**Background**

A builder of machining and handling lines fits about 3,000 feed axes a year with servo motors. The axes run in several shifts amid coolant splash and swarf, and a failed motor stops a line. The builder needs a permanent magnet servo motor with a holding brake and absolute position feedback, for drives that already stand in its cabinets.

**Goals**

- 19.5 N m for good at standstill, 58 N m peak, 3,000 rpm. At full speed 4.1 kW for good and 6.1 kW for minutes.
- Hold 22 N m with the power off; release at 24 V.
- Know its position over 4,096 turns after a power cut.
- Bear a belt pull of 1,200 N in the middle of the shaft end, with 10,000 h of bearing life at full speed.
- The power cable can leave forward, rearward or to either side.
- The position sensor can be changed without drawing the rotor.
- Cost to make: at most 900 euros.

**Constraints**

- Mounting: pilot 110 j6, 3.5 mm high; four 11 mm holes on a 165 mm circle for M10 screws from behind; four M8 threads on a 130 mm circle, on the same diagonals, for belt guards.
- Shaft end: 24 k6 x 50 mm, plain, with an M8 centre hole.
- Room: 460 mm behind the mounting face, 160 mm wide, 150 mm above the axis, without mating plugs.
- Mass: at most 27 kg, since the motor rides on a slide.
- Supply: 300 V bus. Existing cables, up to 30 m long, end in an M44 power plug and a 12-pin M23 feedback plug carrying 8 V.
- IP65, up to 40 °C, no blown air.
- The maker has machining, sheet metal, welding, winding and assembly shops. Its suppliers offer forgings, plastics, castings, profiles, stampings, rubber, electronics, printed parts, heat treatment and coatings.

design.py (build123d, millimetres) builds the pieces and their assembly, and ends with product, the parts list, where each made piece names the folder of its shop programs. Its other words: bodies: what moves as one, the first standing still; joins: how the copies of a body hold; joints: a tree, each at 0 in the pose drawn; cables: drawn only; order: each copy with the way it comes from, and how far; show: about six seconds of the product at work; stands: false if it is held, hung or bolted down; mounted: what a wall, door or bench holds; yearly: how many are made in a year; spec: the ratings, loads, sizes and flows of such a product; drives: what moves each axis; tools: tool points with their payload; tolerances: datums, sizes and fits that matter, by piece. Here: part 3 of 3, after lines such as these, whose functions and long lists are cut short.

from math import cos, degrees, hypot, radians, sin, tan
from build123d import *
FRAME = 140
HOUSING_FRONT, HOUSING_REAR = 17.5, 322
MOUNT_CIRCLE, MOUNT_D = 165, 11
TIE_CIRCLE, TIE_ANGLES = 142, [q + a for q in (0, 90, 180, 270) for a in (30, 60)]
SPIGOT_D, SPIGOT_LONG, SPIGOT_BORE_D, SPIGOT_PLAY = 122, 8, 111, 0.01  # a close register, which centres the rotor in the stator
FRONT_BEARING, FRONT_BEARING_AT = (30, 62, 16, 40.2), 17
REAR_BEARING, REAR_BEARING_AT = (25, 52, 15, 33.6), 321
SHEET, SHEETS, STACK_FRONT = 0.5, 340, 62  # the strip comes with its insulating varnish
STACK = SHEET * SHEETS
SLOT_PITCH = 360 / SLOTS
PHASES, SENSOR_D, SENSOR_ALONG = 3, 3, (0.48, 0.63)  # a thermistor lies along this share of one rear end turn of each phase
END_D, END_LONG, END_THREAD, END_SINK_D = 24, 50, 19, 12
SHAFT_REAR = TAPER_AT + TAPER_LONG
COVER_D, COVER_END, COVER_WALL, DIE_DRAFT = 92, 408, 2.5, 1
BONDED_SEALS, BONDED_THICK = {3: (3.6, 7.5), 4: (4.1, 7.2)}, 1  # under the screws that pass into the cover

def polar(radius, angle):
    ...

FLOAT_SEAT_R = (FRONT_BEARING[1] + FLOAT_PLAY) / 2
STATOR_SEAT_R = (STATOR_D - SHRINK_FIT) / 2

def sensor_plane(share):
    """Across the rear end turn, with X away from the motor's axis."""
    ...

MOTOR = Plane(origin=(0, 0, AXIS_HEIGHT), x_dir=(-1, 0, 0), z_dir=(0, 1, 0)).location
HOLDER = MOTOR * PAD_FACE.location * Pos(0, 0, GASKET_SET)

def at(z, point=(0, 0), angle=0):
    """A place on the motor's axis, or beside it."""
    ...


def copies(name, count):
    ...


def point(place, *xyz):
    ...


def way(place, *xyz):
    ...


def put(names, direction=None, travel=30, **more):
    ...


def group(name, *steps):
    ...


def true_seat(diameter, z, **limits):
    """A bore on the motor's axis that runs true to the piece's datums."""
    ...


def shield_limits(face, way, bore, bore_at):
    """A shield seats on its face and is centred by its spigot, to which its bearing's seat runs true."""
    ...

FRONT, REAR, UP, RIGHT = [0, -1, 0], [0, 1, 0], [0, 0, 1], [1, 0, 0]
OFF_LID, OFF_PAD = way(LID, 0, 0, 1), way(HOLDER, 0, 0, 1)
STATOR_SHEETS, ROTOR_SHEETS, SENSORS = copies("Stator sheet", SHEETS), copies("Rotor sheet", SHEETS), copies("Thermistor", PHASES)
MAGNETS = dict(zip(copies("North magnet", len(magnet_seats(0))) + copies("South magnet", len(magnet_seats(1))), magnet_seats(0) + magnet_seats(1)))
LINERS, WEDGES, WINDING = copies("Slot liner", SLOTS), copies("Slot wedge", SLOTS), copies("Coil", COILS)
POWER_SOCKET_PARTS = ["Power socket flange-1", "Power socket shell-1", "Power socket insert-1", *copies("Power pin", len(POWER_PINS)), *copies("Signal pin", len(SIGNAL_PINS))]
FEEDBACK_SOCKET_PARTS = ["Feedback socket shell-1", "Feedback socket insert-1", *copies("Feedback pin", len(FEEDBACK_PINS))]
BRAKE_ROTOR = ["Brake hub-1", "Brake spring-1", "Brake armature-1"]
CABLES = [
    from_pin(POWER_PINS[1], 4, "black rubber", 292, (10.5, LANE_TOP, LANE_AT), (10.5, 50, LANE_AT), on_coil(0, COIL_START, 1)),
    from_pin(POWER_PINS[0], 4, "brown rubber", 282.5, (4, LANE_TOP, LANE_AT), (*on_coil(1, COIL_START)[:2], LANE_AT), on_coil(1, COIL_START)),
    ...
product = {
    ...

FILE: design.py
    "tolerances": {
        "Housing": {"datums": [[*polar(TIE_CIRCLE / 2 - 5, 15), HOUSING_FRONT], [SPIGOT_D / 2, 0, HOUSING_FRONT + SPIGOT_LONG]],
                    "features": [true_seat(2 * STATOR_SEAT_R, STACK_FRONT + STACK / 2), true_seat(SPIGOT_D, HOUSING_REAR - SPIGOT_LONG, size="H7")]},
        "Front flange": shield_limits(HOUSING_FRONT, 1, 2 * FLOAT_SEAT_R, FRONT_BEARING_AT + FRONT_BEARING[2] / 4),
        "Rear shield": shield_limits(HOUSING_REAR, -1, REAR_BEARING[1], REAR_BEARING_AT + REAR_BEARING[2] / 2),
    },
    "cables": CABLES,
    "order": [
        group("stator",
              put(STATOR_SHEETS[0]), *[put(sheet, REAR, 5) for sheet in STATOR_SHEETS[1:]],
              # the inserter draws the coils in and pushes the wedges along in the same stroke; the wedges are listed first
              put(LINERS, REAR, STACK + 10), put(WEDGES, REAR, STACK + 10), *[put(coil, in_place="wound") for coil in WINDING],
              *[put(sensor, way(at(0, angle=2 * k * SLOT_PITCH), *sensor_plane(sum(SENSOR_ALONG) / 2).x_dir), 15) for k, sensor in enumerate(SENSORS)]),
        put("Housing-1"), put("@stator", FRONT, 260),
        group("shield",
              put("Rear shield-1"), put(["Brake body-1", "Brake coil-1", "Brake socket-1"], FRONT), put(copies("Brake screw", 4), REAR), put("Shield O-ring-2", FRONT, 40)),
        # the rotor's sheets are stacked on pins, warmed, and pressed on as one pack; they are listed one by one
        # the brake is finished on the rotor, in the open, where a feeler gauge reaches its gap
        group("rotor",
              put("Shaft-1"), put("Balance ring-1", REAR, 315), put("Rotor key-1", UP, 10), *[put(sheet, REAR, SHAFT_REAR + 2 - STACK_FRONT - k * SHEET) for k, sheet in enumerate(ROTOR_SHEETS)],
              put("Balance ring-2", REAR, 135),
              *[put(magnet, way(MOTOR, *polar(1, angle), 0), 15) for magnet, (_, angle) in MAGNETS.items()], put("Bandage-1", in_place="wound"),
              put(["Front bearing inner ring-1", "Front bearing outer ring-1"], FRONT, 90), put("Brake key-1", UP, 10), put(BRAKE_ROTOR, REAR, 95),
              put("@shield", REAR, 85), put("Brake shim-1", REAR, 45), put(["Rear bearing inner ring-1", "Rear bearing outer ring-1"], REAR, 45),
              put("Bearing keeper-1", REAR), put(copies("Keeper screw", 3), REAR), put("Lock nut-1", REAR)),
        put("@rotor", REAR, 380), put(copies("Shield screw", 8), REAR),
        group("flange", put("Front flange-1"), put("Wave washer-1", REAR), put("Bearing O-ring-1", REAR, 15), put("Shield O-ring-1", REAR, 15)),
        put("@flange", FRONT, 90), put(copies("Flange washer", 8), FRONT), put(copies("Flange screw", 8), FRONT), put(["Lip seal-1", "Seal spring-1"], FRONT, 65),
        put("Lead bush-1", UP), put("Earth washer-1", UP), put("Earth lug-1", UP), put("Earth screw-1", UP), put("Brake plug-1", UP),
        put("Base gasket-1", UP), put("Connector base-1", UP), put(copies("Base screw", 4), UP),
        put("Foot gasket-1", UP), put("Connector box-1", UP), put(copies("Box washer", 4), UP, 55), put(copies("Box screw", 4), UP, 65),
        put("Socket gasket-1", FRONT), put(POWER_SOCKET_PARTS, FRONT), put(copies("Socket washer", 4), FRONT), put(copies("Socket screw", 4), FRONT),
        put("Lid gasket-1", OFF_LID), put("Box lid-1", OFF_LID), put(copies("Lid washer", 2), OFF_LID), put(copies("Lid screw", 2), OFF_LID),
        put(["Encoder body-1", "Encoder shaft-1", "Torque arm-1"], REAR), put("Encoder screw-1", REAR, 40), put(copies("Arm screw", 2), REAR, 60),
        put(copies("Board spacer", 3), REAR), put("Feedback board-1", REAR), put(copies("Board screw", 3), REAR),
        group("holder", put("Socket holder-1"), put("Socket O-ring-1", OFF_PAD), put(FEEDBACK_SOCKET_PARTS, OFF_PAD), put("Socket nut-1", way(HOLDER, 0, 0, -1))),
        group("cover",
              put("Encoder cover-1"), put("Holder gasket-1", OFF_PAD), put("@holder", OFF_PAD), put(copies("Holder screw seal", 4), OFF_PAD), put(copies("Holder screw", 4), OFF_PAD)),
        put("Cover O-ring-1", REAR, 70), put("@cover", REAR, 80), put(copies("Cover screw seal", 4), REAR), put(copies("Cover screw", 4), REAR, 90),
        put("Rating plate-1", RIGHT), put(copies("Plate rivet", 2), RIGHT),
    ],
    "show": [{"move": {"rotor": 90}, "seconds": 0.8}, {"move": {"rotor": 180}, "seconds": 0.8}, {"move": {"rotor": 1260}, "seconds": 2.6, "steady": True},
             {"move": {"rotor": 0}, "seconds": 2}],
    "stands": False,
    "mounted": ["Front flange-1"],
    "spec": {
        "grams": 23000, "size": [FRAME, END_LONG + COVER_END + BONDED_THICK + 4, None], "ip": 65, "volts": 300, "watts": 6100,  # 19.5 N m at 3000 rpm, for minutes; about 4100 W for good
        "mates": [["Front flange-1", f"PCD {MOUNT_CIRCLE}"], ["Shaft-1", "M8"]],
        "loads": [{"joint": "rotor", "newton_metres": 58}, {"on": "Shaft-1", "newtons": 1200, "way": [0, 0, -1], "at": point(MOTOR, 0, 0, -END_LONG / 2)}],
    },
}
